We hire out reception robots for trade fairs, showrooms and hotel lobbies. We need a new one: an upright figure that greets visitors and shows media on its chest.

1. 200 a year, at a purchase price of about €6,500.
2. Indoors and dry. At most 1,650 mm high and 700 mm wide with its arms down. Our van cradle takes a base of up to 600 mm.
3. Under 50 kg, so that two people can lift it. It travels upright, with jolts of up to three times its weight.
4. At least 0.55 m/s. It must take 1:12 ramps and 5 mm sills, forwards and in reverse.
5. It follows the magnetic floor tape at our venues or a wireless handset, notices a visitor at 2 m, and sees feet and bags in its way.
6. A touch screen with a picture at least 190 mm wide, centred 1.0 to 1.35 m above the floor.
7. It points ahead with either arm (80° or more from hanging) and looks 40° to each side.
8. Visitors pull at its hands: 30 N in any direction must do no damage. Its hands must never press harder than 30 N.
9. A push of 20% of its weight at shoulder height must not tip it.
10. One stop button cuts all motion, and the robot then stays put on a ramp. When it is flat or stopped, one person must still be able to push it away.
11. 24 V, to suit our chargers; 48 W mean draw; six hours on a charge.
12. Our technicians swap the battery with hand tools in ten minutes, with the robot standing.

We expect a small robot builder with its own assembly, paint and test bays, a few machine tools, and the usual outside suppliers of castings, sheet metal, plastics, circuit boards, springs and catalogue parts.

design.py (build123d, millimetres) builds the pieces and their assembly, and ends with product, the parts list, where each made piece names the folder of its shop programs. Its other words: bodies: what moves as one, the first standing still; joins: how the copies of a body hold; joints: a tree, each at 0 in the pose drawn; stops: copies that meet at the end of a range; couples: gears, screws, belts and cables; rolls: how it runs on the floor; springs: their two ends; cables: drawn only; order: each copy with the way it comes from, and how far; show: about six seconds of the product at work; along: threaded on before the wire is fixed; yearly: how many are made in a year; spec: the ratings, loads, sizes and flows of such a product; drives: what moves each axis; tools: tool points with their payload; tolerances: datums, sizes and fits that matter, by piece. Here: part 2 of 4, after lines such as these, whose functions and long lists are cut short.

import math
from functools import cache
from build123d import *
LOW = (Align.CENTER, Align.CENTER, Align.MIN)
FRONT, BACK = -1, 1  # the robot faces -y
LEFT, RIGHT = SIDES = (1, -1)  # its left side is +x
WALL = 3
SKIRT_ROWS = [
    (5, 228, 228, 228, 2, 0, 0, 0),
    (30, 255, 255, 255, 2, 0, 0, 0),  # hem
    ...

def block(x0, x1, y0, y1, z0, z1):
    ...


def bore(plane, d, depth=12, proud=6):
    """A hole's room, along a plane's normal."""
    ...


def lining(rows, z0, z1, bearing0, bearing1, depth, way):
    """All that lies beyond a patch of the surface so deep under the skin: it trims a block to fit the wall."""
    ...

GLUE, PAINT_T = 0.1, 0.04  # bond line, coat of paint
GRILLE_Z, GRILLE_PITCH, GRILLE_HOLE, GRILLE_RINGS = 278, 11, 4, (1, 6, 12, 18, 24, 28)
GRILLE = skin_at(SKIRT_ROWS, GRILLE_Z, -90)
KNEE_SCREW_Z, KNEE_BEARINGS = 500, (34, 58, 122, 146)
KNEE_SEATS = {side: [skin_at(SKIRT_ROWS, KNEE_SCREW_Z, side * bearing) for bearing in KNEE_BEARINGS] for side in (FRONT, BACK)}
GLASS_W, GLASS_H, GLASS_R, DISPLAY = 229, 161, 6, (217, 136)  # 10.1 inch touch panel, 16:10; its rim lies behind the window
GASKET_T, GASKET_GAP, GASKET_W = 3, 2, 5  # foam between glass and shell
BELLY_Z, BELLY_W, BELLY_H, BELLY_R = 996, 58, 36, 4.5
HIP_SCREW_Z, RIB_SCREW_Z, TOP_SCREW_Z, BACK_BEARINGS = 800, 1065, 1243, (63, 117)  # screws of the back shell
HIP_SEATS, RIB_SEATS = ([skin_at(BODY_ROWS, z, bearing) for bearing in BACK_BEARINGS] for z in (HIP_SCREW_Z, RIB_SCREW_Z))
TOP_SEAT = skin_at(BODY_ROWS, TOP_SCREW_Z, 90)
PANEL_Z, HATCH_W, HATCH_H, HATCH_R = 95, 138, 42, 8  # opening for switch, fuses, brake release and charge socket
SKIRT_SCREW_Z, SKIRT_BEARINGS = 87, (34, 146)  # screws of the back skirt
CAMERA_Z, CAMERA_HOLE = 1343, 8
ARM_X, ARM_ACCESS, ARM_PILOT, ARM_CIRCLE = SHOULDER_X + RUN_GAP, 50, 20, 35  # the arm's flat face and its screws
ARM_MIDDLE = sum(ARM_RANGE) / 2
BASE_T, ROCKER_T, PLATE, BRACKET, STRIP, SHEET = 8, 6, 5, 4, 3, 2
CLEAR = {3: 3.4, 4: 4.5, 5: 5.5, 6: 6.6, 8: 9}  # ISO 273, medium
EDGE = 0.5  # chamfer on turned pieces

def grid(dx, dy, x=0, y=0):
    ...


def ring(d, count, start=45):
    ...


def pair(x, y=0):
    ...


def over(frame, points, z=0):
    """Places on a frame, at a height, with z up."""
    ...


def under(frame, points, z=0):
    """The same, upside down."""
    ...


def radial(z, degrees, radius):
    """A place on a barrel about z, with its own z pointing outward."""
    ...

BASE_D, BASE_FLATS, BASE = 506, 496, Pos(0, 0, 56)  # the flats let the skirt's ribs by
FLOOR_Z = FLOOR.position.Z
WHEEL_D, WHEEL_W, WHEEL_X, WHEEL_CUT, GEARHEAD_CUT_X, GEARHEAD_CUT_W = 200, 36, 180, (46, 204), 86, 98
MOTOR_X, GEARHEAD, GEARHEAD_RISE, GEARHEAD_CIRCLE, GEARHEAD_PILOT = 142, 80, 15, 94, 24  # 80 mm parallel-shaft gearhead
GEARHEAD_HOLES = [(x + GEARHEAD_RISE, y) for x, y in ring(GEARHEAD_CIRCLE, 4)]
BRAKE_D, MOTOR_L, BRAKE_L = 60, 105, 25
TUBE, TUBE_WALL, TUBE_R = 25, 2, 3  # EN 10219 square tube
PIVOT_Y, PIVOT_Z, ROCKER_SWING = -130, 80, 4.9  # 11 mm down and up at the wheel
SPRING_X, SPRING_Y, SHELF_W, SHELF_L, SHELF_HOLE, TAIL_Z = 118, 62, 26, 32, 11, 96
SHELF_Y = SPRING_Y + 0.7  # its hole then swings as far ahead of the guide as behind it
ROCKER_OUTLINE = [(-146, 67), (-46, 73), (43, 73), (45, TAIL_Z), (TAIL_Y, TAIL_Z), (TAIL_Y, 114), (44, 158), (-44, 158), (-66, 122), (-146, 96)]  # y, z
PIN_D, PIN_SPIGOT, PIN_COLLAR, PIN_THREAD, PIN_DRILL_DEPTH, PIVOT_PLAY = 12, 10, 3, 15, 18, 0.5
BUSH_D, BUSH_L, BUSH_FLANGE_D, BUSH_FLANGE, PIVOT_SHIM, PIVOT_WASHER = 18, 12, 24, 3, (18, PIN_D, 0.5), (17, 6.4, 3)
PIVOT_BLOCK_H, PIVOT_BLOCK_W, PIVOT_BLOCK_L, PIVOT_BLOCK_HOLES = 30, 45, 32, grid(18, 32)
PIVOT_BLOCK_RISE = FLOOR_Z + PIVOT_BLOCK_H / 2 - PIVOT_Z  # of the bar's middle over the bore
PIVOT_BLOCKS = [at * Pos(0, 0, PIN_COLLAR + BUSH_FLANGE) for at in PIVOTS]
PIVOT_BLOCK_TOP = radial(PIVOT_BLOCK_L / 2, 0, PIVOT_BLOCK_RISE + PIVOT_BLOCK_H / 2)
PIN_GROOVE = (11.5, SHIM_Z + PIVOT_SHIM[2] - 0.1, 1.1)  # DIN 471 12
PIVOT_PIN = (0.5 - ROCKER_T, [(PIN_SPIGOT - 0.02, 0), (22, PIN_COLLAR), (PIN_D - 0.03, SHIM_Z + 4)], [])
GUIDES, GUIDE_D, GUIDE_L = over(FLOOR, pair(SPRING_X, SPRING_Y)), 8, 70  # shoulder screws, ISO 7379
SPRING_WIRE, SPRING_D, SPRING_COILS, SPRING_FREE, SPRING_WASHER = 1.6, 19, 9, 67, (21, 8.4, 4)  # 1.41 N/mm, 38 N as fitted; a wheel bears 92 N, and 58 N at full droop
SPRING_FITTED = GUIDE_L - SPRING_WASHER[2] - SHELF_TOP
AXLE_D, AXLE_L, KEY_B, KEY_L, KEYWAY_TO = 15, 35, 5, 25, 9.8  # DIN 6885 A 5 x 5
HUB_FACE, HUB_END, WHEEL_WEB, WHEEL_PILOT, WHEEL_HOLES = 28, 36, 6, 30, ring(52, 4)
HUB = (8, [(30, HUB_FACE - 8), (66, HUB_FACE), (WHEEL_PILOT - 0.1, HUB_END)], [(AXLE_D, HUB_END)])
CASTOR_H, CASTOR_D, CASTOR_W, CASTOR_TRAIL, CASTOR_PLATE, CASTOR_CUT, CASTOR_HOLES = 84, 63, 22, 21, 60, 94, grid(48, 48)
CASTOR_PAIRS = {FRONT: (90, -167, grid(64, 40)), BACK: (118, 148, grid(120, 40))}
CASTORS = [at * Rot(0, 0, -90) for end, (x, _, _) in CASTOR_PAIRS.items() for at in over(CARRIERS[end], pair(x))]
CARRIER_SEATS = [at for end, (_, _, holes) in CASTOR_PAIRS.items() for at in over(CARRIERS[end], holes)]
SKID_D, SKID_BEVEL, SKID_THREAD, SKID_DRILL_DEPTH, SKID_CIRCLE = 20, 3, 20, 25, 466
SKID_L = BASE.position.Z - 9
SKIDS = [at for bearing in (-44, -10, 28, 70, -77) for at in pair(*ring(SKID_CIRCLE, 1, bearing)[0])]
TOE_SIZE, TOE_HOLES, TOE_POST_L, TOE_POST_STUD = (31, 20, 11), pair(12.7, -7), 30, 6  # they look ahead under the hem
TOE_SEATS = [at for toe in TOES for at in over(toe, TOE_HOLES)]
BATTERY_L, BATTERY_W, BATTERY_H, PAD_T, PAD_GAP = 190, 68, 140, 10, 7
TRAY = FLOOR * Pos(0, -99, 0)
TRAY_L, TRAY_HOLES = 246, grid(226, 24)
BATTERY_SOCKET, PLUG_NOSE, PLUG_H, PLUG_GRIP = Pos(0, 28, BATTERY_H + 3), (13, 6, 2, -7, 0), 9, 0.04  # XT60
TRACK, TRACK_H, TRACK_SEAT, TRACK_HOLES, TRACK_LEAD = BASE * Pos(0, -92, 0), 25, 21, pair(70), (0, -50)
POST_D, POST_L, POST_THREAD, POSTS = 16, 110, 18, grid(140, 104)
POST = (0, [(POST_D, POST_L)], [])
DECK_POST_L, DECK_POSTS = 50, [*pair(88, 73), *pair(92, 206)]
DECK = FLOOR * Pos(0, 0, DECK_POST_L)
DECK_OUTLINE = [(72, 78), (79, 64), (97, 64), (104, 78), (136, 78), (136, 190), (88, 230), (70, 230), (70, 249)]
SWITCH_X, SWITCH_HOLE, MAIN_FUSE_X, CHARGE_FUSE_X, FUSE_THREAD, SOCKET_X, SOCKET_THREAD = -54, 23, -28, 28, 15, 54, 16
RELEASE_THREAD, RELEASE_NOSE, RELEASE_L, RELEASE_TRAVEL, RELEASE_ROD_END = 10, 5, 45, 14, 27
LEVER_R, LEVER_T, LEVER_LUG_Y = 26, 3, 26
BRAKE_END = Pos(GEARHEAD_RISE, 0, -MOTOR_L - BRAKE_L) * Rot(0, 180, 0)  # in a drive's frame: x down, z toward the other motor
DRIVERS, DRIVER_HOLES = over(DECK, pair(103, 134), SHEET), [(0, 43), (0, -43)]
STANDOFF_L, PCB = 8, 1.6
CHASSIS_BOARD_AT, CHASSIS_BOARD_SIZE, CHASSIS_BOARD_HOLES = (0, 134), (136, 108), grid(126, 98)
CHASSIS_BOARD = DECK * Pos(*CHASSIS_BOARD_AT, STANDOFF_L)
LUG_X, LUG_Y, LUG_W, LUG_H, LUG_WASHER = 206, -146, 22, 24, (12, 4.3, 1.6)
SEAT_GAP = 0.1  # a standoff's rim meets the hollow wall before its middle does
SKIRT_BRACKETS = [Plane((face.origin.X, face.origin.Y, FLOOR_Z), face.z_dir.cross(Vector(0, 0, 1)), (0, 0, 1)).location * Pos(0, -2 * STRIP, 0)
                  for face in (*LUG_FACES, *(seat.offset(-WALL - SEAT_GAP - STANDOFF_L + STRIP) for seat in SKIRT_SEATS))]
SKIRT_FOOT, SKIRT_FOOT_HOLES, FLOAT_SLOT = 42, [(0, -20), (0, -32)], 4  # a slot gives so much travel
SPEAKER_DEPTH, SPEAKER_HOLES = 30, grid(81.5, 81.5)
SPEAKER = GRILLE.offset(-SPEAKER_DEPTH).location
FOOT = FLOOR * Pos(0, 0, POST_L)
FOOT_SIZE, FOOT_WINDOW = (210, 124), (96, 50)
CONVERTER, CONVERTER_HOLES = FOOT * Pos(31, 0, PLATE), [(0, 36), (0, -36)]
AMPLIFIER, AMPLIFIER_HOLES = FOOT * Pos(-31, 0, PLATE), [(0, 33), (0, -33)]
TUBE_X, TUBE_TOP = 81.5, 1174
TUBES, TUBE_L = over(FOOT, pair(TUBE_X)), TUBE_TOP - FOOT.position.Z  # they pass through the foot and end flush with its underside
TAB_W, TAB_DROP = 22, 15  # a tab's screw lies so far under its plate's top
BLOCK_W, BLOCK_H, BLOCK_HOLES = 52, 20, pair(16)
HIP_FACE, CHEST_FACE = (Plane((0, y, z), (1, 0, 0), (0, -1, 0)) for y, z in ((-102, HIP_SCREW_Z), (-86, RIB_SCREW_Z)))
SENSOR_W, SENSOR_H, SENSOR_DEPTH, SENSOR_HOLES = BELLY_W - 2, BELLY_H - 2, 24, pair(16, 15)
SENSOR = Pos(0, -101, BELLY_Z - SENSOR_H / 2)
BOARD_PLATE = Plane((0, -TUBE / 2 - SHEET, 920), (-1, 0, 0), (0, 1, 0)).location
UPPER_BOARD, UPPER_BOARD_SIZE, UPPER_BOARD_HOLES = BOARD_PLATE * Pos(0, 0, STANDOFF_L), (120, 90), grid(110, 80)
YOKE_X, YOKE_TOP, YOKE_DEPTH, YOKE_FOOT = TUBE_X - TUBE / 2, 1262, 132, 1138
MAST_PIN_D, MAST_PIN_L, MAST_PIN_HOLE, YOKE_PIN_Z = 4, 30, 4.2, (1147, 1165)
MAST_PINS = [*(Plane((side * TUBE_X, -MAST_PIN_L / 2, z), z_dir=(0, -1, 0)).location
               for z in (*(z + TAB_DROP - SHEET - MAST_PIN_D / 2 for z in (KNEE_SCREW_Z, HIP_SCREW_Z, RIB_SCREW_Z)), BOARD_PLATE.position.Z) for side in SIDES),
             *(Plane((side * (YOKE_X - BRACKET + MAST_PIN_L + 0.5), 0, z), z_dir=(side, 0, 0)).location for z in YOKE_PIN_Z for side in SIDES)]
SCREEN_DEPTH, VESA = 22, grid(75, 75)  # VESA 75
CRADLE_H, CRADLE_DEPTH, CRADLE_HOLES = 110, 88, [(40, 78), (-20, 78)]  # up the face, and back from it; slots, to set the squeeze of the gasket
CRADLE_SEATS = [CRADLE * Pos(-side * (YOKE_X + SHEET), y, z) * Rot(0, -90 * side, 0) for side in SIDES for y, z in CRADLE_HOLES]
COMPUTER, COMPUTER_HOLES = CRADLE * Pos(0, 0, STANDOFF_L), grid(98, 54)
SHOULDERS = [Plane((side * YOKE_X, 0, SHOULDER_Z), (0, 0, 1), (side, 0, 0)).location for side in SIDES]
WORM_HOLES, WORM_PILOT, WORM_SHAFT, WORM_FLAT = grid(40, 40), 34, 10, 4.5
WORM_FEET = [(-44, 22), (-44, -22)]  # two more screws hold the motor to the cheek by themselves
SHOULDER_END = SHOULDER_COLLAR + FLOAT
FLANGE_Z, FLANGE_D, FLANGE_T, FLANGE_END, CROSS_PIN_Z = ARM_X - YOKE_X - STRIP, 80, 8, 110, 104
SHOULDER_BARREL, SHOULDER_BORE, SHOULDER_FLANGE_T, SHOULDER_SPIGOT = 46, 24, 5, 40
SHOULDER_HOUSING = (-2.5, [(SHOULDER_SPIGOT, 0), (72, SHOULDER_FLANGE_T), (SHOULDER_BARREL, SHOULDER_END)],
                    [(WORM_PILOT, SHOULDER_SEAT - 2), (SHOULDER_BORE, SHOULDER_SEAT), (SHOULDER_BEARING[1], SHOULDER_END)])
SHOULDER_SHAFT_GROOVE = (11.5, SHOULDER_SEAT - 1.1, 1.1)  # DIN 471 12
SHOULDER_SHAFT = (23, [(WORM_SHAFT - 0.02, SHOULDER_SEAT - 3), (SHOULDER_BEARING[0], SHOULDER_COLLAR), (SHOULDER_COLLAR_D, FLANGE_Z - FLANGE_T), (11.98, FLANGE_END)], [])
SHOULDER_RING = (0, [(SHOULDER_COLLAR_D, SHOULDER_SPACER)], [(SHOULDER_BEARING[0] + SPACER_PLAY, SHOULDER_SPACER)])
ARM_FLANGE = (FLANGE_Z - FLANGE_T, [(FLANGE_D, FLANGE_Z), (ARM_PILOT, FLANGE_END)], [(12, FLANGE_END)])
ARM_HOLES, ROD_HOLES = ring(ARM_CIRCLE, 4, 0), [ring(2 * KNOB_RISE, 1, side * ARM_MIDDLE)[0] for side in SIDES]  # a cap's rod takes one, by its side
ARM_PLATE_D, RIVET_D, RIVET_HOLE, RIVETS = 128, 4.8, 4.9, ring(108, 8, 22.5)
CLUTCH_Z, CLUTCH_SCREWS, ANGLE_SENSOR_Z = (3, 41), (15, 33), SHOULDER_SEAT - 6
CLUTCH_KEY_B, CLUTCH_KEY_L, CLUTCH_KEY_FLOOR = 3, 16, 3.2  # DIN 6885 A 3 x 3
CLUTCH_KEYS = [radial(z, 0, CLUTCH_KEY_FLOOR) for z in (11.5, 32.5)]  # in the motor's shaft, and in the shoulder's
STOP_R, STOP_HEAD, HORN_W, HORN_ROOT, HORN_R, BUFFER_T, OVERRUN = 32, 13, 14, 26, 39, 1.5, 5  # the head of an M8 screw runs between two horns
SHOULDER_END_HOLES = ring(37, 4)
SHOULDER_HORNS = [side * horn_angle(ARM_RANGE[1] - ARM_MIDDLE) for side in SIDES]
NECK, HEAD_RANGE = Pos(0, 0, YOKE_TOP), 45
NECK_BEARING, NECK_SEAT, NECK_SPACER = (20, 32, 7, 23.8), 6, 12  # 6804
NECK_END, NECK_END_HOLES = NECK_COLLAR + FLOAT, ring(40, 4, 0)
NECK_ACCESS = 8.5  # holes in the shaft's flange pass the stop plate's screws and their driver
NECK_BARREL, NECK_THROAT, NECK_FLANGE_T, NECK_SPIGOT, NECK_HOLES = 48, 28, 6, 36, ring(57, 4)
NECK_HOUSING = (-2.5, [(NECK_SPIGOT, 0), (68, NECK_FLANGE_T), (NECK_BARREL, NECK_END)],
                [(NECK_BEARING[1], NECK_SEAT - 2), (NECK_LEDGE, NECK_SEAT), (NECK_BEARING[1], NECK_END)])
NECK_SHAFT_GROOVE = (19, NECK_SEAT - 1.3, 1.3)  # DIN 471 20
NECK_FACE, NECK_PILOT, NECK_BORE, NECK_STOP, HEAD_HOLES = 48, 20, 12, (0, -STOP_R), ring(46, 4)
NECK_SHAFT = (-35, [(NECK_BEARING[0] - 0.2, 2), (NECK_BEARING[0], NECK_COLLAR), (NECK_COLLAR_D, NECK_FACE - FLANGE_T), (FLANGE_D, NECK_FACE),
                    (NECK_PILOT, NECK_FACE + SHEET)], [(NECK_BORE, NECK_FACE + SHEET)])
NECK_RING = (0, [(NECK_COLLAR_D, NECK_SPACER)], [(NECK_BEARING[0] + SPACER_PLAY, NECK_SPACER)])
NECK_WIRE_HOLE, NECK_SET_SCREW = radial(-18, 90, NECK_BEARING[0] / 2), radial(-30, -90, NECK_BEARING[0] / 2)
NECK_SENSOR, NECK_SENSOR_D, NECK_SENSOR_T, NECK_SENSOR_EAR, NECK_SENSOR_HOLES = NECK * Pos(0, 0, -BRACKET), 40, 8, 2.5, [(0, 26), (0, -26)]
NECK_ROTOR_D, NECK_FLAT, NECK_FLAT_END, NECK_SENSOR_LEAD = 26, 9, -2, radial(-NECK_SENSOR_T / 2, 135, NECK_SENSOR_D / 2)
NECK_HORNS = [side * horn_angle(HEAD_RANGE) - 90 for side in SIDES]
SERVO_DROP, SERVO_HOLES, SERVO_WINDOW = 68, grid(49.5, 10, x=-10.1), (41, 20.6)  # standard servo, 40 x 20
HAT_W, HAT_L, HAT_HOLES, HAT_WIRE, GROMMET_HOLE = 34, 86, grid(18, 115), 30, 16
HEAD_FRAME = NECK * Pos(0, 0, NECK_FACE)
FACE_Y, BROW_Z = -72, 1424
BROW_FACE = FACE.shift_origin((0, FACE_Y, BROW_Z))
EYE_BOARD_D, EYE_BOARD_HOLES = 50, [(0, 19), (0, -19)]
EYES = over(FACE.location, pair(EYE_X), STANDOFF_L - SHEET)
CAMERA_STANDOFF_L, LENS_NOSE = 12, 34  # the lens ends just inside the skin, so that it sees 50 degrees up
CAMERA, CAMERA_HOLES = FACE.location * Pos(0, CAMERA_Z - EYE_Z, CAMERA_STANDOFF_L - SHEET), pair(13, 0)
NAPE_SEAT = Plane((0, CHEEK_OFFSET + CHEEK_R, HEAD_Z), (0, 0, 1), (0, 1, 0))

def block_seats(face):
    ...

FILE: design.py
def make_speaker_ring():
    wall = lining(SKIRT_ROWS, GRILLE_Z - 75, GRILLE_Z + 80, -125, -55, WALL + GLUE, GRILLE.z_dir)
    with BuildPart() as holder:
        with BuildSketch(Plane.XZ):
            Polygon((47, 0), (64, 0), (64, 40), (59, 40), (59, 15), (47, 10), align=None)
        revolve(axis=Axis.Z)
        add(SPEAKER.inverse() * wall, mode=Mode.SUBTRACT)
        with Locations(*SPEAKER_HOLES):
            Cylinder(1.4, 10, align=LOW, mode=Mode.SUBTRACT)
    return holder.part


# ---------------------------------------------------------------- sheet and plate
def pierce(points, d):
    """Round holes in the sketch at hand."""
    with Locations(*points):
        Circle(d / 2, mode=Mode.SUBTRACT)


def slots(points, d):
    """Slots along y in the sketch at hand."""
    with Locations(*points):
        SlotCenterToCenter(FLOAT_SLOT, d, rotation=90, mode=Mode.SUBTRACT)


def tube_ways(points):
    """Square holes for a tube in the sketch at hand."""
    with Locations(*points):
        RectangleRounded(TUBE + 0.4, TUBE + 0.4, TUBE_R - 1, mode=Mode.SUBTRACT)


def symmetric(half):
    """An outline from its +x half."""
    return [*half, *((-x, y) for x, y in reversed(half))]


def edge_at(x, y, degrees):
    """A sheet's edge: a plane on its underside whose y points off the sheet, turned so far from +y."""
    return Plane(Pos(x, y, 0) * Rot(0, 0, degrees))


def fold(edge, width, t, degrees):
    """Adds a bend, with the thickness as its inside radius, to the piece at hand; gives the plane of the leg beyond it."""
    axis = Axis(edge.from_local_coords((0, 0, 2 * t if degrees > 0 else -t)), edge.x_dir * math.copysign(1, degrees))
    end = Wire.make_polygon([edge.from_local_coords((x * width / 2, 0, z)) for x, z in ((-1, 0), (1, 0), (1, t), (-1, t))])
    revolve(Face(end), axis, abs(degrees))
    return Plane(edge.location * Pos(0, 0, 2 * t if degrees > 0 else -t) * Rot(degrees, 0, 0) * Pos(0, 0, -2 * t if degrees > 0 else t))


def flange(edge, width, t, degrees, length, holes=(), corner=0, cut=pierce):
    """Adds a bend and a plain leg with holes or slots (x, y, d); gives the edge at the leg's end."""
    leg = fold(edge, width, t, degrees)
    with BuildSketch() as flat:
        Rectangle(width, length, align=(Align.CENTER, Align.MIN))
        if corner:
            fillet(flat.vertices().group_by(Axis.Y)[-1], corner)
        for x, y, d in holes:
            cut([(x, y)], d)
    extrude(leg * flat.sketch, t, leg.z_dir)
    return Plane(leg.location * Pos(0, length, 0))


def tab_to(face, top, t):
    """For a tab that hangs from a level plate and lies on a face: the plate's edge, the bend's angle, and the way from the bend to the face's origin."""
    behind = face.offset(-2 * t).origin
    reach = (top - 2 * t - behind.Z) / face.y_dir.Z
    root = behind + face.y_dir * reach
    return Plane((root.X, root.Y, 0), -face.x_dir, (0, 0, 1)), -face.z_dir.get_angle(Vector(0, 0, 1)), reach


def tab_face(seat, t=SHEET):
    """The outer face of a tab whose standoff bears on the wall behind a screw's seat."""
    return seat.offset(-WALL - SEAT_GAP - STANDOFF_L + t)


def holes_of(frame, places):
    """Where places lie on a frame's plane."""
    return [tuple((frame.inverse() * at).position)[:2] for at in places]


PIVOT_SEATS = [at for pivot in PIVOT_BLOCKS for at in over(pivot * PIVOT_BLOCK_TOP, PIVOT_BLOCK_HOLES)]
SKIRT_FOOT_SEATS = [at for bracket in SKIRT_BRACKETS for at in over(bracket, SKIRT_FOOT_HOLES, STRIP)]


def make_base_plate():
    with BuildPart() as plate:
        with BuildSketch() as plan:
            Circle(BASE_D / 2)
            Rectangle(BASE_FLATS, BASE_D + 2, mode=Mode.INTERSECT)
            with Locations(*pair(WHEEL_X)):
                Rectangle(*WHEEL_CUT, mode=Mode.SUBTRACT)
            with Locations(*pair((GEARHEAD_CUT_X + WHEEL_X) / 2)):
                Rectangle(WHEEL_X - GEARHEAD_CUT_X, GEARHEAD_CUT_W, mode=Mode.SUBTRACT)
            fillet(plan.vertices().filter_by(lambda corner: math.hypot(corner.X, corner.Y) < BASE_FLATS / 2), 6)
            pierce(holes_of(BASE, CASTORS), CASTOR_CUT)
            pierce([TRACK_LEAD], GROMMET_HOLE)
            pierce(POSTS + SKIDS, CLEAR[8])
            pierce(DECK_POSTS, CLEAR[4])
            pierce(holes_of(BASE, GUIDES + CARRIER_SEATS), 6)
            pierce(holes_of(BASE, PIVOT_SEATS + over(TRAY, TRAY_HOLES)), 5)
            pierce(holes_of(BASE, [*SKIRT_FOOT_SEATS, *over(TRACK, TRACK_HOLES)]), 4)
            pierce(holes_of(BASE, TOE_SEATS), 3)
        extrude(amount=BASE_T)
    return plate.part


def make_left_rocker_arm():
    """Lies on the gearhead's face, with x up; the shelf, folded inward behind the gearhead, takes the spring."""
    def flat(y, z):
        return z - WHEEL_D / 2, -y

    with BuildPart() as arm:
        with BuildSketch() as side:
            Polygon(*(flat(y, z) for y, z in ROCKER_OUTLINE), align=None)
            fillet(side.vertices().filter_by(lambda corner: corner.Y > 0 or abs(corner.X - flat(0, TAIL_Z)[0]) > 1), 6)
            pierce([(0, 0)], GEARHEAD_PILOT + 0.3)
            pierce(GEARHEAD_HOLES, CLEAR[6])
            pierce([flat(PIVOT_Y, PIVOT_Z)], PIN_SPIGOT)
        extrude(amount=ROCKER_T, dir=(0, 0, 1))
        flange(edge_at(*flat(SHELF_Y, TAIL_Z), 90), SHELF_W, ROCKER_T, -90, SHELF_L, [(0, MOTOR_X - ROCKER_T - SPRING_X, SHELF_HOLE)], 6)
    return arm.part


def make_right_rocker_arm():
    left = make_left_rocker_arm()
    with BuildPart() as arm:
        add(left)
        mirror(about=Plane.XZ, mode=Mode.REPLACE)
    return arm.part


def castor_carrier(castor_x, _, holes):
    """A bar on four spacers, with a castor under each end."""
    with BuildPart() as carrier:
        with BuildSketch():
            RectangleRounded(2 * castor_x + CASTOR_PLATE, CASTOR_PLATE, 5)
            pierce([(x + dx, y) for dx, _ in pair(castor_x) for x, y in CASTOR_HOLES], 5)
            pierce(holes, CLEAR[6])
        extrude(amount=PLATE)
    return carrier.part


def make_castor_carrier():
    return castor_carrier(*CASTOR_PAIRS[FRONT])


def make_rear_castor_carrier():
    return castor_carrier(*CASTOR_PAIRS[BACK])


def make_skirt_bracket():
    """Its hole takes a standoff behind, and a screw with room to float in front."""
    with BuildPart() as bracket:
        with BuildSketch() as foot:
            Rectangle(LUG_W, SKIRT_FOOT, align=(Align.CENTER, Align.MAX))
            fillet(foot.vertices().group_by(Axis.Y)[0], 4)
            slots(SKIRT_FOOT_HOLES, CLEAR[4])
        extrude(amount=STRIP)
        screw = SKIRT_SCREW_Z - FLOOR_Z - 2 * STRIP
        flange(edge_at(0, 0, 0), LUG_W, STRIP, 90, screw + 10, [(0, screw, STANDOFF_HOLE[4])], 4)
    return bracket.part


def make_battery_tray():
    with BuildPart() as tray:
        half = BATTERY_W / 2 + 0.5 - SHEET
        with BuildSketch():
            Rectangle(TRAY_L, 2 * half)
            pierce(TRAY_HOLES, CLEAR[5])
        extrude(amount=SHEET)
        for side in SIDES:
            flange(edge_at(0, side * half, 90 - 90 * side), TRAY_L, SHEET, 90, 16, corner=5)
    return tray.part


STRAP, STRAP_W = TRAY * Pos(0, 0, SHEET + BATTERY_H + PAD_GAP), 44


def make_battery_strap():
    with BuildPart() as strap:
        half = BATTERY_L / 2 + 1 - SHEET
        with BuildSketch():
            Rectangle(2 * half, STRAP_W)
        extrude(amount=SHEET)
        for side in SIDES:
            low = flange(edge_at(side * half, 0, -90 * side), STRAP_W, SHEET, -90, BATTERY_H + PAD_GAP - 3 * SHEET)
            start = half + 3 * SHEET
            flange(low, STRAP_W, SHEET, 90, TRAY_L / 2 - start, [(y, x - start, CLEAR[5]) for x, y in TRAY_HOLES if x > 0], 4)
    return strap.part


def make_battery_pad():
    with BuildPart() as pad:
        with BuildSketch():
            RectangleRounded(160, STRAP_W - 4, 5)
        extrude(amount=PAD_T)
    return pad.part


def make_screen_gasket():
    with BuildPart() as gasket:
        with BuildSketch():
            RectangleRounded(GLASS_W, GLASS_H, GLASS_R)
            RectangleRounded(GLASS_W - 2 * GASKET_W, GLASS_H - 2 * GASKET_W, GLASS_R - 2, mode=Mode.SUBTRACT)
        extrude(amount=GASKET_T)
    return gasket.part


CLINCH_HOLE, STANDOFF_HOLE = 5.4, {3: 4.2, 4: 7.1}
DRIVER_SEATS = [at for driver in DRIVERS for at in over(driver, DRIVER_HOLES)]


def make_deck():
    """Carries the wheel drivers and the chassis board; its back edge is the switch panel."""
    with BuildPart() as deck:
        with BuildSketch() as flat:
            Polygon(*symmetric(DECK_OUTLINE), align=None)
            fillet(flat.vertices().filter_by(lambda corner: corner.Y < DECK_OUTLINE[-1][1]), 5)
            pierce(DECK_POSTS, CLEAR[4])
            pierce(holes_of(DECK, DRIVER_SEATS), CLINCH_HOLE)
            pierce(holes_of(DECK, over(CHASSIS_BOARD, CHASSIS_BOARD_HOLES)), STANDOFF_HOLE[3])
            with Locations((0, 204)):
                SlotOverall(132, 28, mode=Mode.SUBTRACT)  # way for the panel's wires
        extrude(amount=SHEET)
        half, y = DECK_OUTLINE[-1]
        middle = DECK.position.Z - SHEET - PANEL_Z
        flange(edge_at(0, y, 0), 2 * half, SHEET, -90, middle + HATCH_H / 2 + 2,
               [(-SWITCH_X, middle, SWITCH_HOLE), *((-x, middle, FUSE_THREAD + 0.2) for x in (MAIN_FUSE_X, CHARGE_FUSE_X)),
                (0, middle, RELEASE_THREAD + 0.2), (-SOCKET_X, middle, SOCKET_THREAD + 0.2)], 4)
    return deck.part


CONVERTER_SEATS = over(CONVERTER, CONVERTER_HOLES) + over(AMPLIFIER, AMPLIFIER_HOLES)


def make_mast_foot():
    with BuildPart() as foot:
        with BuildSketch():
            RectangleRounded(*FOOT_SIZE, 10)
            RectangleRounded(*FOOT_WINDOW, 10, mode=Mode.SUBTRACT)
            pierce(POSTS, CLEAR[8])
            pierce(holes_of(FOOT, CONVERTER_SEATS), 4)
            tube_ways(pair(TUBE_X))
        extrude(amount=PLATE)
    return foot.part


TUBE_HOLES = [TUBES[0].inverse() * at for at in MAST_PINS[::2]]


def make_mast_tube():
    with BuildPart() as tube:
        with BuildSketch():
            RectangleRounded(TUBE, TUBE, TUBE_R)
            RectangleRounded(TUBE - 2 * TUBE_WALL, TUBE - 2 * TUBE_WALL, TUBE_R - TUBE_WALL, mode=Mode.SUBTRACT)
        extrude(amount=TUBE_L)
        drill(TUBE_HOLES, MAST_PIN_D, MAST_PIN_L)
    return tube.part


def bulkhead(z, seats, corners, opening, block_face=None):
    """A level plate on both tubes, with a tab for each of the shells' screws at height z, and an opening for the harness."""
    tabs = [(*tab_to(tab_face(seat), z + TAB_DROP, SHEET), TAB_W, [(0, STANDOFF_HOLE[4])]) for seat in seats]
    if block_face:
        tabs.append((*tab_to(block_face, z + TAB_DROP, SHEET), BLOCK_W, [(x, CLEAR[4]) for x, _ in BLOCK_HOLES]))
    runs = [[tuple(edge.from_local_coords((x * width / 2, y, 0)))[:2] for x, y in ((1, -6), (1, 0), (-1, 0), (-1, -6))] for edge, _, _, width, _ in tabs]
    runs = sorted(runs + [[corner] for corner in corners], key=lambda run: math.atan2(run[0][1], run[0][0]))
    with BuildPart() as plate:
        with BuildSketch():
            Polygon(*(point for run in runs for point in run), align=None)
            RectangleRounded(*opening, 14, mode=Mode.SUBTRACT)
            tube_ways(pair(TUBE_X))
        extrude(amount=SHEET)
        for edge, degrees, reach, width, holes in tabs:
            flange(edge, width, SHEET, degrees, reach + 10, [(x, reach, d) for x, d in holes], 4)
    return plate.part


def make_knee_plate():
    return bulkhead(KNEE_SCREW_Z, KNEE_SEATS[FRONT] + KNEE_SEATS[BACK], grid(50, 92) + pair(128), (124, 60))


def make_hip_plate():
    return bulkhead(HIP_SCREW_Z, HIP_SEATS, grid(208, 44) + [(0, 62)], (124, 90), HIP_FACE)


def make_rib_plate():
    return bulkhead(RIB_SCREW_Z, RIB_SEATS, grid(206, 40) + [(0, 66)], (124, 90), CHEST_FACE)


def make_board_plate():
    """Stands across the tubes' front and carries the upper board; its shelf holds the range sensor."""
    with BuildPart() as plate:
        top = SENSOR.position.Z - BOARD_PLATE.position.Z - 2 * SHEET
        with BuildSketch() as flat:
            Polygon(*symmetric([(TUBE_X + 7, -52), (TUBE_X + 7, top - 5), (SENSOR_W / 2, top - 5), (SENSOR_W / 2, top)]), align=None)
            fillet(flat.vertices().filter_by(lambda corner: corner.Y < top), 2)
            pierce(UPPER_BOARD_HOLES, STANDOFF_HOLE[3])
            RectangleRounded(92, 62, 10, mode=Mode.SUBTRACT)  # for lightness
            pierce(pair(TUBE_X), MAST_PIN_HOLE)
        extrude(amount=SHEET)
        root = BOARD_PLATE.position.Y - SHEET
        flange(edge_at(0, top, 0), SENSOR_W, SHEET, -90, root - SENSOR.position.Y - 8,
               [(0, 22, 16), *((x, root - SENSOR.position.Y - y, CLEAR[3]) for x, y in SENSOR_HOLES)], 4)
    return plate.part


YOKE = NECK * Pos(0, 0, -BRACKET)


def make_yoke():
    """The shoulder beam: its cheeks carry the shoulder drives and the screen, its top the neck."""
    with BuildPart() as yoke:
        half, (tab, degrees, reach) = YOKE_X - 2 * BRACKET, tab_to(tab_face(TOP_SEAT, BRACKET), YOKE_TOP, BRACKET)
        with BuildSketch():
            Polygon(*symmetric([(half, -YOKE_DEPTH / 2), (half, YOKE_DEPTH / 2), (TAB_W / 2, tab.origin.Y - 8), (TAB_W / 2, tab.origin.Y)]), align=None)
            pierce([(0, 0)], NECK_SPIGOT + 0.3)
            pierce(NECK_HOLES, 4)
            pierce(NECK_SENSOR_HOLES, 3)
            pierce(grid(72, 90), 26)  # for lightness
            pierce(HAT_HOLES, CLEAR[4])  # wide, so that the servo can be set in line with the neck
        extrude(amount=BRACKET)
        flange(tab, TAB_W, BRACKET, degrees, reach + 10, [(0, reach, STANDOFF_HOLE[4])], 4)
        for side, shoulder in zip(SIDES, SHOULDERS):
            cheek = fold(edge_at(side * half, 0, -90 * side), YOKE_DEPTH, BRACKET, -90)
            frame, length = YOKE * cheek.location, YOKE_TOP - 2 * BRACKET - YOKE_FOOT
            with BuildSketch(cheek) as flat:
                Polygon(*symmetric([(YOKE_DEPTH / 2, 0), (YOKE_DEPTH / 2, length - 12), (22, length)]), align=None)
                fillet(flat.vertices().filter_by(lambda corner: corner.Y > 1), 6)
                pierce(holes_of(frame, [shoulder]), SHOULDER_SPIGOT + 0.3)
                pierce(holes_of(frame, over(shoulder, WORM_HOLES + WORM_FEET)), CLEAR[5])
                pierce(holes_of(frame, MAST_PINS[-4::2]), MAST_PIN_HOLE)
                pierce(holes_of(frame, CRADLE_SEATS[:2]), 4)
            extrude(amount=BRACKET)
    return yoke.part

def make_cradle():
    with BuildPart() as cradle:
        half = YOKE_X - SHEET
        with BuildSketch():
            Rectangle(2 * half, CRADLE_H)
            pierce(VESA, CLEAR[4])
            pierce(COMPUTER_HOLES, STANDOFF_HOLE[3])
            with Locations((0, 42)):
                SlotOverall(40, 14, mode=Mode.SUBTRACT)  # way for the screen's cable
        extrude(amount=SHEET)
        for side in SIDES:
            flange(edge_at(side * half, 0, -90 * side), CRADLE_H, SHEET, 90, CRADLE_DEPTH - 2 * SHEET,
                   [(-side * y, z - 2 * SHEET, CLEAR[4]) for y, z in CRADLE_HOLES], 6, slots)
    return cradle.part


def make_servo_bracket():
    """Hangs under the yoke; x runs along the servo."""
    with BuildPart() as hat:
        with BuildSketch():
            Rectangle(HAT_L, HAT_W)
            with Locations((sum(x for x, _ in SERVO_HOLES) / 4, 0)):
                Rectangle(*SERVO_WINDOW, mode=Mode.SUBTRACT)
            pierce(SERVO_HOLES, 3)
            pierce([(HAT_WIRE, 0)], GROMMET_HOLE)
        extrude(amount=STRIP)
        for side in SIDES:
            top = flange(edge_at(side * HAT_L / 2, 0, -90 * side), HAT_W, STRIP, 90, SERVO_DROP - BRACKET - 3 * STRIP,
                         [(0, SERVO_DROP + NECK_SET_SCREW.position.Z - STRIP, 6)])  # the way to the neck's set screw
            flange(top, HAT_W, STRIP, -90, 13, [(x, y - HAT_L / 2 - 3 * STRIP, 3) for x, y in HAT_HOLES if y > 0], 4)
    return hat.part


def make_arm_plate():
    """Riveted to the arm's flat face near its rim, where the wall is stiff; the stop screw's tip clocks it."""
    with BuildPart() as plate:
        with BuildSketch():
            Circle(ARM_PLATE_D / 2)
            pierce([(0, 0)], ARM_PILOT + 0.3)
            pierce(ARM_HOLES + ROD_HOLES, CLEAR[5])
            pierce([(STOP_R, 0)], CLEAR[8])
            pierce(RIVETS, RIVET_HOLE)
        extrude(amount=STRIP)
    return plate.part


def stop_plate(outside, inside, holes, horns):
    """Closes a housing over its bearings; its two horns end the joint's travel."""
    with BuildPart() as plate:
        with BuildSketch() as flat:
            Circle(outside / 2)
            for degrees in horns:
                Rectangle(HORN_R, HORN_W, rotation=degrees, align=(Align.MIN, Align.CENTER))
            roots = flat.vertices().filter_by(lambda corner: abs(math.hypot(corner.X, corner.Y) - outside / 2) < 0.01)
            fillet(roots.filter_by(lambda corner: min(Vector(corner).get_angle(Vector(1, 0).rotate(Axis.Z, degrees)) for degrees in horns) < 25), 2)
            pierce([(0, 0)], inside)
            pierce(holes, CLEAR[4])
        extrude(amount=BRACKET)
    return plate.part


def make_shoulder_stop_plate():
    return stop_plate(SHOULDER_BARREL, SHOULDER_BORE, SHOULDER_END_HOLES, SHOULDER_HORNS)


def make_neck_stop_plate():
    return stop_plate(NECK_BARREL, NECK_THROAT, NECK_END_HOLES, NECK_HORNS)


EYE_SEATS = [at for eye in EYES for at in over(eye, EYE_BOARD_HOLES)]
CAMERA_SEATS = over(CAMERA, CAMERA_HOLES)


def make_head_frame():
    """Sits on the neck's shaft: the upright holds eyes, camera and the front shell, the leg behind holds the back shell."""
    with BuildPart() as frame:
        front, back, rise = FACE_Y + 2 * SHEET, 62, 50
        with BuildSketch():
            Polygon(*symmetric([(36, front), (36, 22), (TAB_W / 2, back - 8), (TAB_W / 2, back)]), align=None)
            pierce([(0, 0)], NECK_PILOT + 0.2)
            pierce(HEAD_HOLES, CLEAR[4])
            pierce([NECK_STOP], CLEAR[8])
        extrude(amount=SHEET)
        upright = fold(edge_at(0, front, 180), 72, SHEET, 90)
        on, top = HEAD_FRAME * upright.location, BROW_Z + BLOCK_H / 2 - HEAD_FRAME.position.Z - 2 * SHEET
        with BuildSketch(upright) as flat:
            Polygon(*symmetric([(36, 0), (36, 12), (58, 30), (58, 86), (BLOCK_W / 2, top)]), align=None)
            fillet(flat.vertices().filter_by(lambda corner: corner.Y > 1), 5)
            pierce(holes_of(on, EYE_SEATS + CAMERA_SEATS), STANDOFF_HOLE[3])
            pierce(holes_of(on, block_seats(BROW_FACE)), CLEAR[4])
            pierce(holes_of(on, EYES), 26)  # ways for the plugs
            pierce(holes_of(on, [CAMERA]), GROMMET_HOLE)
        extrude(amount=SHEET)
        nape = tab_face(NAPE_SEAT).origin - HEAD_FRAME.position
        slope = flange(edge_at(0, back, 0), TAB_W, SHEET, rise, (nape.Y - back - 2 * SHEET) / math.cos(math.radians(rise)))
        reach = nape.Z - slope.origin.Z - 2 * SHEET * math.cos(math.radians(rise))
        flange(slope, TAB_W, SHEET, 90 - rise, reach + 9, [(0, reach, STANDOFF_HOLE[4])], 4)
    return frame.part


def bare_board(outline, holes):
    with BuildPart() as board:
        with BuildSketch():
            add(outline)
            pierce(holes, 3.2)
        extrude(amount=PCB)
    return board.part


def make_chassis_board():
    return bare_board(RectangleRounded(*CHASSIS_BOARD_SIZE, 3), CHASSIS_BOARD_HOLES)


def make_upper_board():
    return bare_board(RectangleRounded(*UPPER_BOARD_SIZE, 3), UPPER_BOARD_HOLES)


def make_eye_board():
    return bare_board(Circle(EYE_BOARD_D / 2), EYE_BOARD_HOLES)


# ---------------------------------------------------------------- turned pieces
def contour(start, steps, inside=False):
    """The (radius, z) points of steps (diameter, z of its end), with a chamfer on each edge that stands out."""
    points, way = [], 1 if inside else -1
    for k, (d, end) in enumerate(steps):
        low, r = steps[k - 1][1] if k else start, d / 2
        before, after = (min(EDGE, way * (steps[n][0] - d) / 2) if 0 <= n < len(steps) else EDGE for n in (k - 1, k + 1))
        points += [(r + way * before, low), (r, low + before)] if before > 0 else [(r, low)]
        points += [(r, end - after), (r + way * after, end)] if after > 0 else [(r, end)]
    return [point for k, point in enumerate(points) if not k or math.dist(point, points[k - 1]) > 1e-6]


def turn(start, outside, inside):
    """Adds a stepped body about z to the piece at hand."""
    core = contour(start, inside, True) if inside else [(0, start), (0, outside[-1][1])]
    with BuildSketch(Plane.XZ) as section:
        Polygon(*contour(start, outside), *core[::-1], align=None)
    revolve(section.sketch, Axis.Z)


def groove(d, z, width):
    """Cuts a circlip's groove into the shaft at hand."""
    add(Solid.make_cylinder(d / 2 + 1, width, Plane.XY.offset(z)) - Solid.make_cylinder(d / 2, width, Plane.XY.offset(z)), mode=Mode.SUBTRACT)


def drill(places, d, depth):
    """Holes into the piece at hand, against the z of each place."""
    add([bore(Plane(at), d, depth, 1) for at in places], mode=Mode.SUBTRACT)


def make_hub():
    with BuildPart() as hub:
        turn(*HUB)
        drill(over(Pos(0, 0, HUB_FACE), WHEEL_HOLES), 5, 9)
        add(block(0, KEYWAY_TO, -KEY_B / 2, KEY_B / 2, 0, HUB_END + 1), mode=Mode.SUBTRACT)
    return hub.part


POST_DRILL, POST_DRILL_DEPTH = 6.8, POST_THREAD + 5


def make_mast_post():
    with BuildPart() as post:
        turn(*POST)
        for end in (Pos(0, 0, POST_L), Rot(180, 0, 0)):
            drill([end], 8, POST_THREAD)
            drill([end], POST_DRILL, POST_DRILL_DEPTH)
    return post.part


def skid_profile(length):
    return [(SKID_D / 2 - SKID_BEVEL, 0), (SKID_D / 2, SKID_BEVEL), (SKID_D / 2, length - EDGE), (SKID_D / 2 - EDGE, length)]


def make_skid(length=SKID_L):
    with BuildPart() as skid:
        with BuildSketch(Plane.XZ):
            Polygon((0, 0), *skid_profile(length), (0, length), align=None)
        revolve(axis=Axis.Z)
        drill([Pos(0, 0, length)], 8, SKID_THREAD)
        drill([Pos(0, 0, length)], POST_DRILL, SKID_DRILL_DEPTH)
    return skid.part


def make_pivot_pin():
    """A screw draws its collar against the rocker arm; the journal runs in two bushes."""
    with BuildPart() as pin:
        turn(*PIVOT_PIN)
        groove(*PIN_GROOVE)
        end = under(Pos(), [(0, 0)], PIVOT_PIN[0])
        drill(end, 6, PIN_THREAD)
        drill(end, 5, PIN_DRILL_DEPTH)
    return pin.part


def make_pivot_block():
    """A length of flat bar, with x up and its bore along z."""
    with BuildPart() as bar:
        with BuildSketch():
            with Locations((PIVOT_BLOCK_RISE, 0)):
                Rectangle(PIVOT_BLOCK_H, PIVOT_BLOCK_W)
            pierce([(0, 0)], BUSH_D)
        extrude(amount=PIVOT_BLOCK_L)
        chamfer(bar.edges().filter_by(GeomType.CIRCLE), EDGE)
        drill(over(PIVOT_BLOCK_TOP, PIVOT_BLOCK_HOLES), CLEAR[5], PIVOT_BLOCK_H + 1)
    return bar.part


END_THREAD, END_DRILL_DEPTH = 8, 10


def end_holes(z, holes):
    """Blind M4 holes for a stop plate, in the housing at hand."""
    drill(over(Pos(0, 0, z), holes), 4, END_THREAD)
    drill(over(Pos(0, 0, z), holes), 3.3, END_DRILL_DEPTH)


KEY_HOLES = [radial(z, side * ARM_MIDDLE, SHOULDER_BARREL / 2) for z in CLUTCH_SCREWS for side in SIDES]  # to the clutch's set screws
SENSOR_SET_SCREW, SENSOR_LEAD = (radial(ANGLE_SENSOR_Z, degrees, SHOULDER_BARREL / 2) for degrees in (0, 180))
SENSOR_SLOT = 6  # open toward the motor: the angle sensor slides in with its lead, and the lead's boss clocks it


def make_shoulder_housing():
    with BuildPart() as housing:
        turn(*SHOULDER_HOUSING)
        drill(over(Pos(0, 0, SHOULDER_FLANGE_T), WORM_HOLES), CLEAR[5], SHOULDER_FLANGE_T + 1)
        end_holes(SHOULDER_END, SHOULDER_END_HOLES)
        drill(KEY_HOLES, 5.5, 8)
        drill([SENSOR_SET_SCREW], 4, 8)
        with BuildSketch(Plane.YZ):
            SlotCenterPoint((0, 0), (0, ANGLE_SENSOR_Z), SENSOR_SLOT)
        extrude(amount=-SHOULDER_BARREL, mode=Mode.SUBTRACT)
    return housing.part


CROSS_PIN, CROSS_PIN_D, CROSS_PIN_L = radial(CROSS_PIN_Z, 90, ARM_PILOT / 2), 4, 18  # ISO 8752
FLAT_END = ANGLE_SENSOR_Z + 3


def make_shoulder_shaft():
    keyway = CLUTCH_KEYS[1] * make_clutch_key()
    with BuildPart() as shaft:
        turn(*SHOULDER_SHAFT)
        groove(*SHOULDER_SHAFT_GROOVE)
        add(keyway, mode=Mode.SUBTRACT)
        add(block(WORM_FLAT, 9, -6, 6, 0, FLAT_END), mode=Mode.SUBTRACT)
        drill([CROSS_PIN], CROSS_PIN_D, ARM_PILOT)
    return shaft.part


def make_shoulder_spacer():
    with BuildPart() as spacer:
        turn(*SHOULDER_RING)
    return spacer.part


def make_arm_flange():
    with BuildPart() as disc:
        turn(*ARM_FLANGE)
        drill(over(Pos(0, 0, FLANGE_Z), ARM_HOLES + ROD_HOLES), 5, FLANGE_T + 1)
        drill([Pos(STOP_R, 0, FLANGE_Z)], 8, FLANGE_T + 1)
        drill([CROSS_PIN], CROSS_PIN_D, ARM_PILOT + 1)
    return disc.part


def make_neck_housing():
    with BuildPart() as housing:
        turn(*NECK_HOUSING)
        drill(over(Pos(0, 0, NECK_FLANGE_T), NECK_HOLES), CLEAR[4], NECK_FLANGE_T + 1)
        end_holes(NECK_END, NECK_END_HOLES)
    return housing.part


def make_neck_shaft():
    with BuildPart() as shaft:
        turn(*NECK_SHAFT)
        groove(*NECK_SHAFT_GROOVE)
        drill(over(Pos(0, 0, NECK_FACE), HEAD_HOLES), 4, FLANGE_T + 1)
        drill(over(Pos(0, 0, NECK_FACE), NECK_END_HOLES), NECK_ACCESS, FLANGE_T + 1)
        drill([Pos(*NECK_STOP, NECK_FACE)], 8, FLANGE_T + 1)
        add(block(NECK_FLAT, NECK_BEARING[0], -6, 6, NECK_SHAFT[0], NECK_FLAT_END), mode=Mode.SUBTRACT)
        drill([NECK_WIRE_HOLE], 11, 10)
        drill([NECK_SET_SCREW], 4, 7)
    return shaft.part


def make_neck_spacer():
    with BuildPart() as spacer:
        turn(*NECK_RING)
    return spacer.part


def make_rocker_spring():
    return tube_of(SPRING_D, SPRING_D - 2 * SPRING_WIRE, SPRING_FITTED)


# ---------------------------------------------------------------- bought units, drawn simply
def tube_of(outside, inside, length, start=0):
    with BuildPart() as tube:
        with BuildSketch(Plane.XY.offset(start)):
            Circle(outside / 2)
            if inside:
                Circle(inside / 2, mode=Mode.SUBTRACT)
        extrude(amount=length)
    return tube.part


def round_on(d, z0, z1, mode=Mode.ADD, at=(0, 0)):
    """A plain cylinder along z, on the piece at hand."""
    add(Solid.make_cylinder(d / 2, z1 - z0, Plane((*at, z0))), mode=mode)


def slab_on(width, height, radius, z0, z1, mode=Mode.ADD, at=(0, 0)):
    """A block with round upright corners, on the piece at hand."""
    with BuildSketch(Plane((*at, z0))) as plan:
        RectangleRounded(width, height, radius)
    extrude(plan.sketch, z1 - z0, mode=mode)


def make_wheel_motor():
    with BuildPart() as motor:
        slab_on(GEARHEAD, GEARHEAD, 5, -45, 0, at=(GEARHEAD_RISE, 0))
        slab_on(GEARHEAD, GEARHEAD, 5, -53, -45.5, at=(GEARHEAD_RISE, 0))
        round_on(GEARHEAD - 4, -MOTOR_L, -45, at=(GEARHEAD_RISE, 0))
        round_on(BRAKE_D, -MOTOR_L - BRAKE_L, -MOTOR_L, at=(GEARHEAD_RISE, 0))
        round_on(GEARHEAD_PILOT, 0, 4)
        round_on(20.2, -12, 4, Mode.SUBTRACT)
        drill(over(Pos(), GEARHEAD_HOLES), 6, 16)
        add([bore(Plane(BRAKE_END), 10, 0, LEVER_T + 0.4), bore(Plane(BRAKE_END).offset(LEVER_T + 0.4), 14, 0, 1)])  # the release lever's stud
        for side in SIDES:  # a stop for the cable's casing on either side, so that one motor serves left and right
            lug = block(14, LEVER_R + 5, *sorted((side * (LEVER_LUG_Y - 5), side * LEVER_LUG_Y)), -4, 5.5)
            add(BRAKE_END * (lug - bore(Plane((LEVER_R, 0, 0.2 + LEVER_T / 2), z_dir=(0, side, 0)), 4.4, 0, LEVER_LUG_Y)))
    return motor.part


def make_brake_lever():
    with BuildPart() as lever:
        with BuildSketch():
            Circle(9)
            SlotCenterPoint((LEVER_R / 2, 0), (LEVER_R, 0), 8)
            pierce([(0, 0)], 10.1)
        extrude(amount=LEVER_T / 2, both=True)
    return lever.part


KEY = Pos(AXLE_D / 2 - 3, 0, (HUB[0] + AXLE_L) / 2) * Rot(0, 90, 0)


def parallel_key(width, length):
    with BuildPart() as key:
        with BuildSketch():
            SlotOverall(length, width)
        extrude(amount=width)
    return key.part


def make_key():
    return parallel_key(KEY_B, KEY_L)


def make_clutch_key():
    return parallel_key(CLUTCH_KEY_B, CLUTCH_KEY_L)


def make_wheel_motor_shaft():
    keyway = KEY * make_key()
    with BuildPart() as shaft:
        round_on(20, -11.9, HUB[0])
        round_on(AXLE_D - 0.02, HUB[0], AXLE_L)
        add(keyway, mode=Mode.SUBTRACT)
        drill([Pos(0, 0, AXLE_L)], 6, 16)
    return shaft.part


RIM_D, TYRE_Z = 170, WHEEL_X - WHEEL_W / 2 - MOTOR_X


def make_wheel():
    with BuildPart() as wheel:
        round_on(RIM_D, TYRE_Z, TYRE_Z + WHEEL_W)
        round_on(RIM_D - 8, TYRE_Z, HUB_FACE, Mode.SUBTRACT)
        round_on(RIM_D - 8, HUB_FACE + WHEEL_WEB, TYRE_Z + WHEEL_W, Mode.SUBTRACT)
        top = Pos(0, 0, HUB_FACE + WHEEL_WEB)
        drill([top], WHEEL_PILOT, 8)
        drill(over(top, WHEEL_HOLES), CLEAR[5], 8)
        drill(over(top, ring(116, 6)), 34, 8)
    return wheel.part


def make_tyre():
    with BuildPart() as tyre:
        round_on(WHEEL_D, TYRE_Z, TYRE_Z + WHEEL_W)
        fillet(tyre.edges().filter_by(GeomType.CIRCLE), 8)
        round_on(RIM_D, 0, 100, Mode.SUBTRACT)
    return tyre.part


CASTOR_AXLE, FORK_GAP = Pos(-CASTOR_TRAIL, 0, CASTOR_D / 2 - CASTOR_H) * Rot(90, 0, 0), CASTOR_W + 3


def make_castor_plate():
    with BuildPart() as plate:
        slab_on(CASTOR_PLATE, CASTOR_PLATE, 5, -2, 0)
        drill(over(Pos(), CASTOR_HOLES), 6.2, 3)
        round_on(36, -5.9, -2)  # upper race
        round_on(8, -12.1, -2)  # king pin
        round_on(11, -14, -12.1)
    return plate.part


def make_castor_fork():
    with BuildPart() as fork:
        with BuildSketch(Plane.XZ):
            with Locations((-CASTOR_TRAIL, CASTOR_D / 2 - CASTOR_H)):
                Circle(8)
            with Locations((0, -14)):
                Rectangle(40, 8)
            make_hull()
        extrude(amount=FORK_GAP / 2 + 2, both=True)
        add(block(-40, 40, -FORK_GAP / 2, FORK_GAP / 2, -CASTOR_H, -12), mode=Mode.SUBTRACT)
        round_on(40, -10, -6)  # lower race
        round_on(8.2, -13, 0, Mode.SUBTRACT)
        add(bore(Plane(CASTOR_AXLE), 6, 18, 18))
    return fork.part


def make_castor_wheel():
    with BuildPart() as wheel:
        add(bore(Plane(CASTOR_AXLE), CASTOR_D, CASTOR_W / 2, CASTOR_W / 2))
        fillet(wheel.edges().filter_by(GeomType.CIRCLE), 3)
        add(bore(Plane(CASTOR_AXLE), 15, 12.3, 12.3))
        add(bore(Plane(CASTOR_AXLE), 6.2, 13, 13), mode=Mode.SUBTRACT)
    return wheel.part


def make_guide_screw():
    with BuildPart() as screw:
        round_on(6, -11, 0)
        round_on(GUIDE_D - 0.03, 0, GUIDE_L)
        round_on(13, GUIDE_L, GUIDE_L + 5.5)
        hex_socket(4, GUIDE_L + 5.5, 3.3)
    return screw.part


def make_pivot_bush():
    with BuildPart() as bush:
        round_on(BUSH_D, BUSH_FLANGE - BUSH_L, 0)
        round_on(BUSH_FLANGE_D, 0, BUSH_FLANGE)
        round_on(PIN_D, -BUSH_L, BUSH_L, Mode.SUBTRACT)
        rims = bush.edges().filter_by(GeomType.CIRCLE).group_by(Axis.Z)
        chamfer(rims[0] + rims[-1], 0.4)
    return bush.part


def make_battery():
    with BuildPart() as pack:
        Box(BATTERY_L, BATTERY_W, BATTERY_H, align=LOW)
        fillet(pack.edges(), 4)
        x, y, top = BATTERY_SOCKET.position
        slab_on(20, 10, 2, top - 10, top, at=(x, y))
        slab_on(*PLUG_NOSE[:3], top + PLUG_NOSE[3], top, Mode.SUBTRACT, (x, y))
    return pack.part


def make_battery_plug():
    with BuildPart() as plug:
        width, *rest = PLUG_NOSE
        slab_on(width + PLUG_GRIP, *rest)
        slab_on(16, 8, 2, 0, PLUG_H)
    return plug.part


def make_toe_sensor():
    """Hangs under z = 0 and looks toward -y."""
    with BuildPart() as sensor:
        slab_on(*TOE_SIZE[:2], 1, -TOE_SIZE[2], 0)
        drill(over(Pos(), TOE_HOLES), 3.2, TOE_SIZE[2] + 1)
    return sensor.part


def make_toe_post():
    with BuildPart() as post:
        with BuildSketch():
            RegularPolygon(2.75, 6, major_radius=False)
        extrude(amount=TOE_POST_L)
        round_on(3, TOE_POST_L, TOE_POST_L + TOE_POST_STUD)
        drill([Rot(180, 0, 0)], 3, 8)
    return post.part


def make_mast_pin():
    """Drawn pressed into its holes, from z = 0 down."""
    with BuildPart() as pin:
        round_on(MAST_PIN_D, -MAST_PIN_L, 0)
        chamfer(pin.edges(), 0.3)
    return pin.part


def make_track_sensor():
    with BuildPart() as sensor:
        slab_on(160, 24, 3, -TRACK_H, 0)
        drill(over(Pos(), TRACK_HOLES), CLEAR[4], TRACK_H + 1)
        drill(under(Pos(), TRACK_HOLES, -TRACK_H), 8, TRACK_H - TRACK_SEAT)
    return sensor.part


def make_deck_post():
    with BuildPart() as post:
        with BuildSketch():
            RegularPolygon(3.5, 6, major_radius=False)
        extrude(amount=DECK_POST_L)
        drill([Pos(0, 0, DECK_POST_L), Rot(180, 0, 0)], 4, 10)
    return post.part


UNIT_FOOT = 2


def cased_unit(width, length, height, holes):
    """A module in a case, on a foot with a screw hole at each end."""
    with BuildPart() as unit:
        slab_on(width, length + 24, 3, 0, UNIT_FOOT)
        slab_on(width, length, 2, 0, height)
        drill(over(Pos(0, 0, UNIT_FOOT), holes), CLEAR[4], 3)
    return unit.part


DRIVER_SIZE, CONVERTER_SIZE, AMPLIFIER_SIZE = (60, 72, 25), (56, 60, 22), (50, 54, 20)


def make_wheel_driver():
    return cased_unit(*DRIVER_SIZE, DRIVER_HOLES)


def make_converter():
    return cased_unit(*CONVERTER_SIZE, CONVERTER_HOLES)


def make_amplifier():
    return cased_unit(*AMPLIFIER_SIZE, AMPLIFIER_HOLES)


def make_main_switch():
    with BuildPart() as switch:
        round_on(26, 0, 2.2)
        round_on(19, 2.2, 5)
        round_on(SWITCH_HOLE - 0.1, -17, 0)
        with BuildSketch(Plane.XZ):  # the two wings that snap behind the panel
            wing = SWITCH_HOLE / 2 + 0.5
            Polygon(*symmetric([(wing - 1, -9), (wing, -SHEET - 0.05)]), align=None)
        extrude(amount=2, both=True)
        for y in (3.5, -3.5):
            add(block(-3.15, 3.15, y - 0.4, y + 0.4, -25, -17))
    return switch.part


def make_release_control():
    """z = 0 is the panel's face. The switch on its barrel opens as soon as the knob is pulled."""
    with BuildPart() as control:
        round_on(RELEASE_THREAD, -SHEET, RELEASE_NOSE)
        round_on(15, -RELEASE_L, -SHEET)
        add(block(-4, 4, 6, 13, -RELEASE_L, 16 - RELEASE_L))
        round_on(6.1, -RELEASE_L, RELEASE_NOSE, Mode.SUBTRACT)
        round_on(10, -RELEASE_L, RELEASE_TRAVEL + 4 - RELEASE_ROD_END, Mode.SUBTRACT)
    return control.part


def make_release_rod():
    with BuildPart() as rod:
        round_on(6, -RELEASE_ROD_END, RELEASE_NOSE + 8)
        round_on(9.8, -RELEASE_ROD_END, 4 - RELEASE_ROD_END)  # takes both cables' nipples
    return rod.part


def make_release_knob():
    with BuildPart() as knob:
        round_on(22, RELEASE_NOSE + 10, RELEASE_NOSE + 16)
        fillet(knob.edges().filter_by(GeomType.CIRCLE), 2)
        round_on(12, RELEASE_NOSE, RELEASE_NOSE + 10)
        round_on(6, RELEASE_NOSE, RELEASE_NOSE + 10, Mode.SUBTRACT)
    return knob.part


def make_fuse_holder():
    with BuildPart() as holder:
        round_on(18, 0, 3)
        round_on(14, 3, 11)
        round_on(FUSE_THREAD, -12, 0)
        round_on(12, -36, -12)
    return holder.part


SOCKET_PINS = ring(7.6, 3)  # minus, plus, and the one that the charger's plug bridges to minus


def make_charge_socket():
    with BuildPart() as socket:
        round_on(19, -SHEET - 2.5, -SHEET)
        round_on(SOCKET_THREAD, -SHEET - 7.5, 9.5)
        round_on(13.2, 0, 10, Mode.SUBTRACT)
        for at in SOCKET_PINS:
            round_on(2, -14, 7, at=at)
    return socket.part


def panel_nut(thread, flats, height):
    with BuildPart() as nut:
        with BuildSketch():
            RegularPolygon(flats / 2, 6, major_radius=False)
            Circle(thread / 2, mode=Mode.SUBTRACT)
        extrude(amount=height)
    return nut.part


def make_speaker():
    """z = 0 is the front of its flange; the sound goes to +z."""
    with BuildPart() as speaker:
        with BuildSketch(Plane.XZ):
            Polygon((0, -38), (29, -38), (30, -35), (30, -25), (33, -22), (46, -0.8), (46, 0), (44, 3), (40, 3), (38, 0), (12, -13), (0, -9), align=None)
        revolve(axis=Axis.Z)
        with BuildSketch():
            RectangleRounded(102, 102, 26)
            with Locations(*SPEAKER_HOLES):
                Circle(6)
            pierce([(0, 0)], 90)
            pierce(SPEAKER_HOLES, 4.5)
        extrude(amount=-0.8)
    return speaker.part


def make_stop_body():
    with BuildPart() as body:
        round_on(29.5, 0, 11)
        round_on(22, -19, 0)
        round_on(16.2, -4, 11, Mode.SUBTRACT)
    return body.part


STOP_TRAVEL = 5


def make_stop_head():
    with BuildPart() as head:
        round_on(40, 11 + STOP_TRAVEL, 34)
        fillet(head.edges().sort_by(Axis.Z)[-1], 8)
        round_on(16, STOP_TRAVEL - 3.9, 20)
    return head.part


def make_stop_contacts():
    with BuildPart() as contacts:
        slab_on(30, 38, 3, -47, -14)
        round_on(22, -19, -14, Mode.SUBTRACT)
    return contacts.part


def make_screen():
    with BuildPart() as screen:
        slab_on(GLASS_W, GLASS_H, GLASS_R, -8, 0)
        slab_on(190, 130, GLASS_R, -SCREEN_DEPTH, -8)
        slab_on(DISPLAY[0] + 2.2, DISPLAY[1] + 2.2, 2, -1.5, 0, Mode.SUBTRACT)
        drill(under(Pos(), VESA, -SCREEN_DEPTH), 4, 9)
    return screen.part


def make_screen_glass():
    with BuildPart() as glass:
        slab_on(*DISPLAY, 1, -1.5, -0.3)
    return glass.part


def make_computer():
    with BuildPart() as computer:
        slab_on(106, 62, 3, 0, PCB)
        drill(over(Pos(0, 0, PCB), COMPUTER_HOLES), 3.2, 3)
        slab_on(30, 30, 1, PCB, 11)  # heat sink
        for x in (-36, 36):
            slab_on(14, 34, 1, PCB, 9, at=(x, 0))  # sockets
    return computer.part


PANE_W, PANE_H, PANE_X = 23, 30, 13


def make_range_sensor():
    with BuildPart() as sensor:
        with BuildSketch(Plane.XZ):
            RectangleRounded(SENSOR_W, SENSOR_H, BELLY_R - 1, align=(Align.CENTER, Align.MIN))
        extrude(amount=-SENSOR_DEPTH)
        for x, _ in pair(PANE_X):
            add(block(x - PANE_W / 2, x + PANE_W / 2, 0, 1.5, (SENSOR_H - PANE_H) / 2, (SENSOR_H + PANE_H) / 2), mode=Mode.SUBTRACT)
        drill(under(Pos(), SENSOR_HOLES), 3, 8)
    return sensor.part


def make_sensor_window():
    with BuildPart() as pane:
        Box(PANE_W, 1.2, PANE_H, align=(Align.CENTER, Align.MAX, Align.CENTER))
    return pane.part


def make_camera():
    with BuildPart() as camera:
        slab_on(32, 32, 2, 0, PCB)
        drill(over(Pos(0, 0, PCB), CAMERA_HOLES), 3.2, 3)
        round_on(14, PCB, 22)
        round_on(CAMERA_HOLE - 2, 22, LENS_NOSE)
    return camera.part


WORM_CAN = (-95, 8)  # a point on the axis of the motor's can, in the shoulder's frame


def make_worm_motor():
    with BuildPart() as motor:
        slab_on(82, 58, 6, -47, -BRACKET, at=(-12, 0))
        add(bore(Plane((*WORM_CAN, -25), z_dir=(1, 0, 0)), 42, 25, 45))
        round_on(WORM_PILOT - 0.06, -BRACKET, 1)
        round_on(WORM_SHAFT + 0.1, -14, 1, Mode.SUBTRACT)
        drill(over(Pos(0, 0, -BRACKET), WORM_HOLES + WORM_FEET), 5, 10)
    return motor.part


def make_worm_motor_shaft():
    keyway = CLUTCH_KEYS[0] * make_clutch_key()
    with BuildPart() as shaft:
        round_on(WORM_SHAFT - 0.02, -13.9, SHOULDER_SHAFT[0] - 2)
        chamfer(shaft.edges().sort_by(Axis.Z)[-1], 1)
        add(keyway, mode=Mode.SUBTRACT)
    return shaft.part


def make_clutch():
    with BuildPart() as clutch:
        turn(CLUTCH_Z[0], [(32, CLUTCH_Z[1])], [(WORM_SHAFT, CLUTCH_Z[1])])
        add(block(0, CLUTCH_KEY_FLOOR + CLUTCH_KEY_B + 0.2, -CLUTCH_KEY_B / 2, CLUTCH_KEY_B / 2, *CLUTCH_Z), mode=Mode.SUBTRACT)
        drill([radial(z, 0, 16) for z in CLUTCH_SCREWS], 4, 13)
    return clutch.part
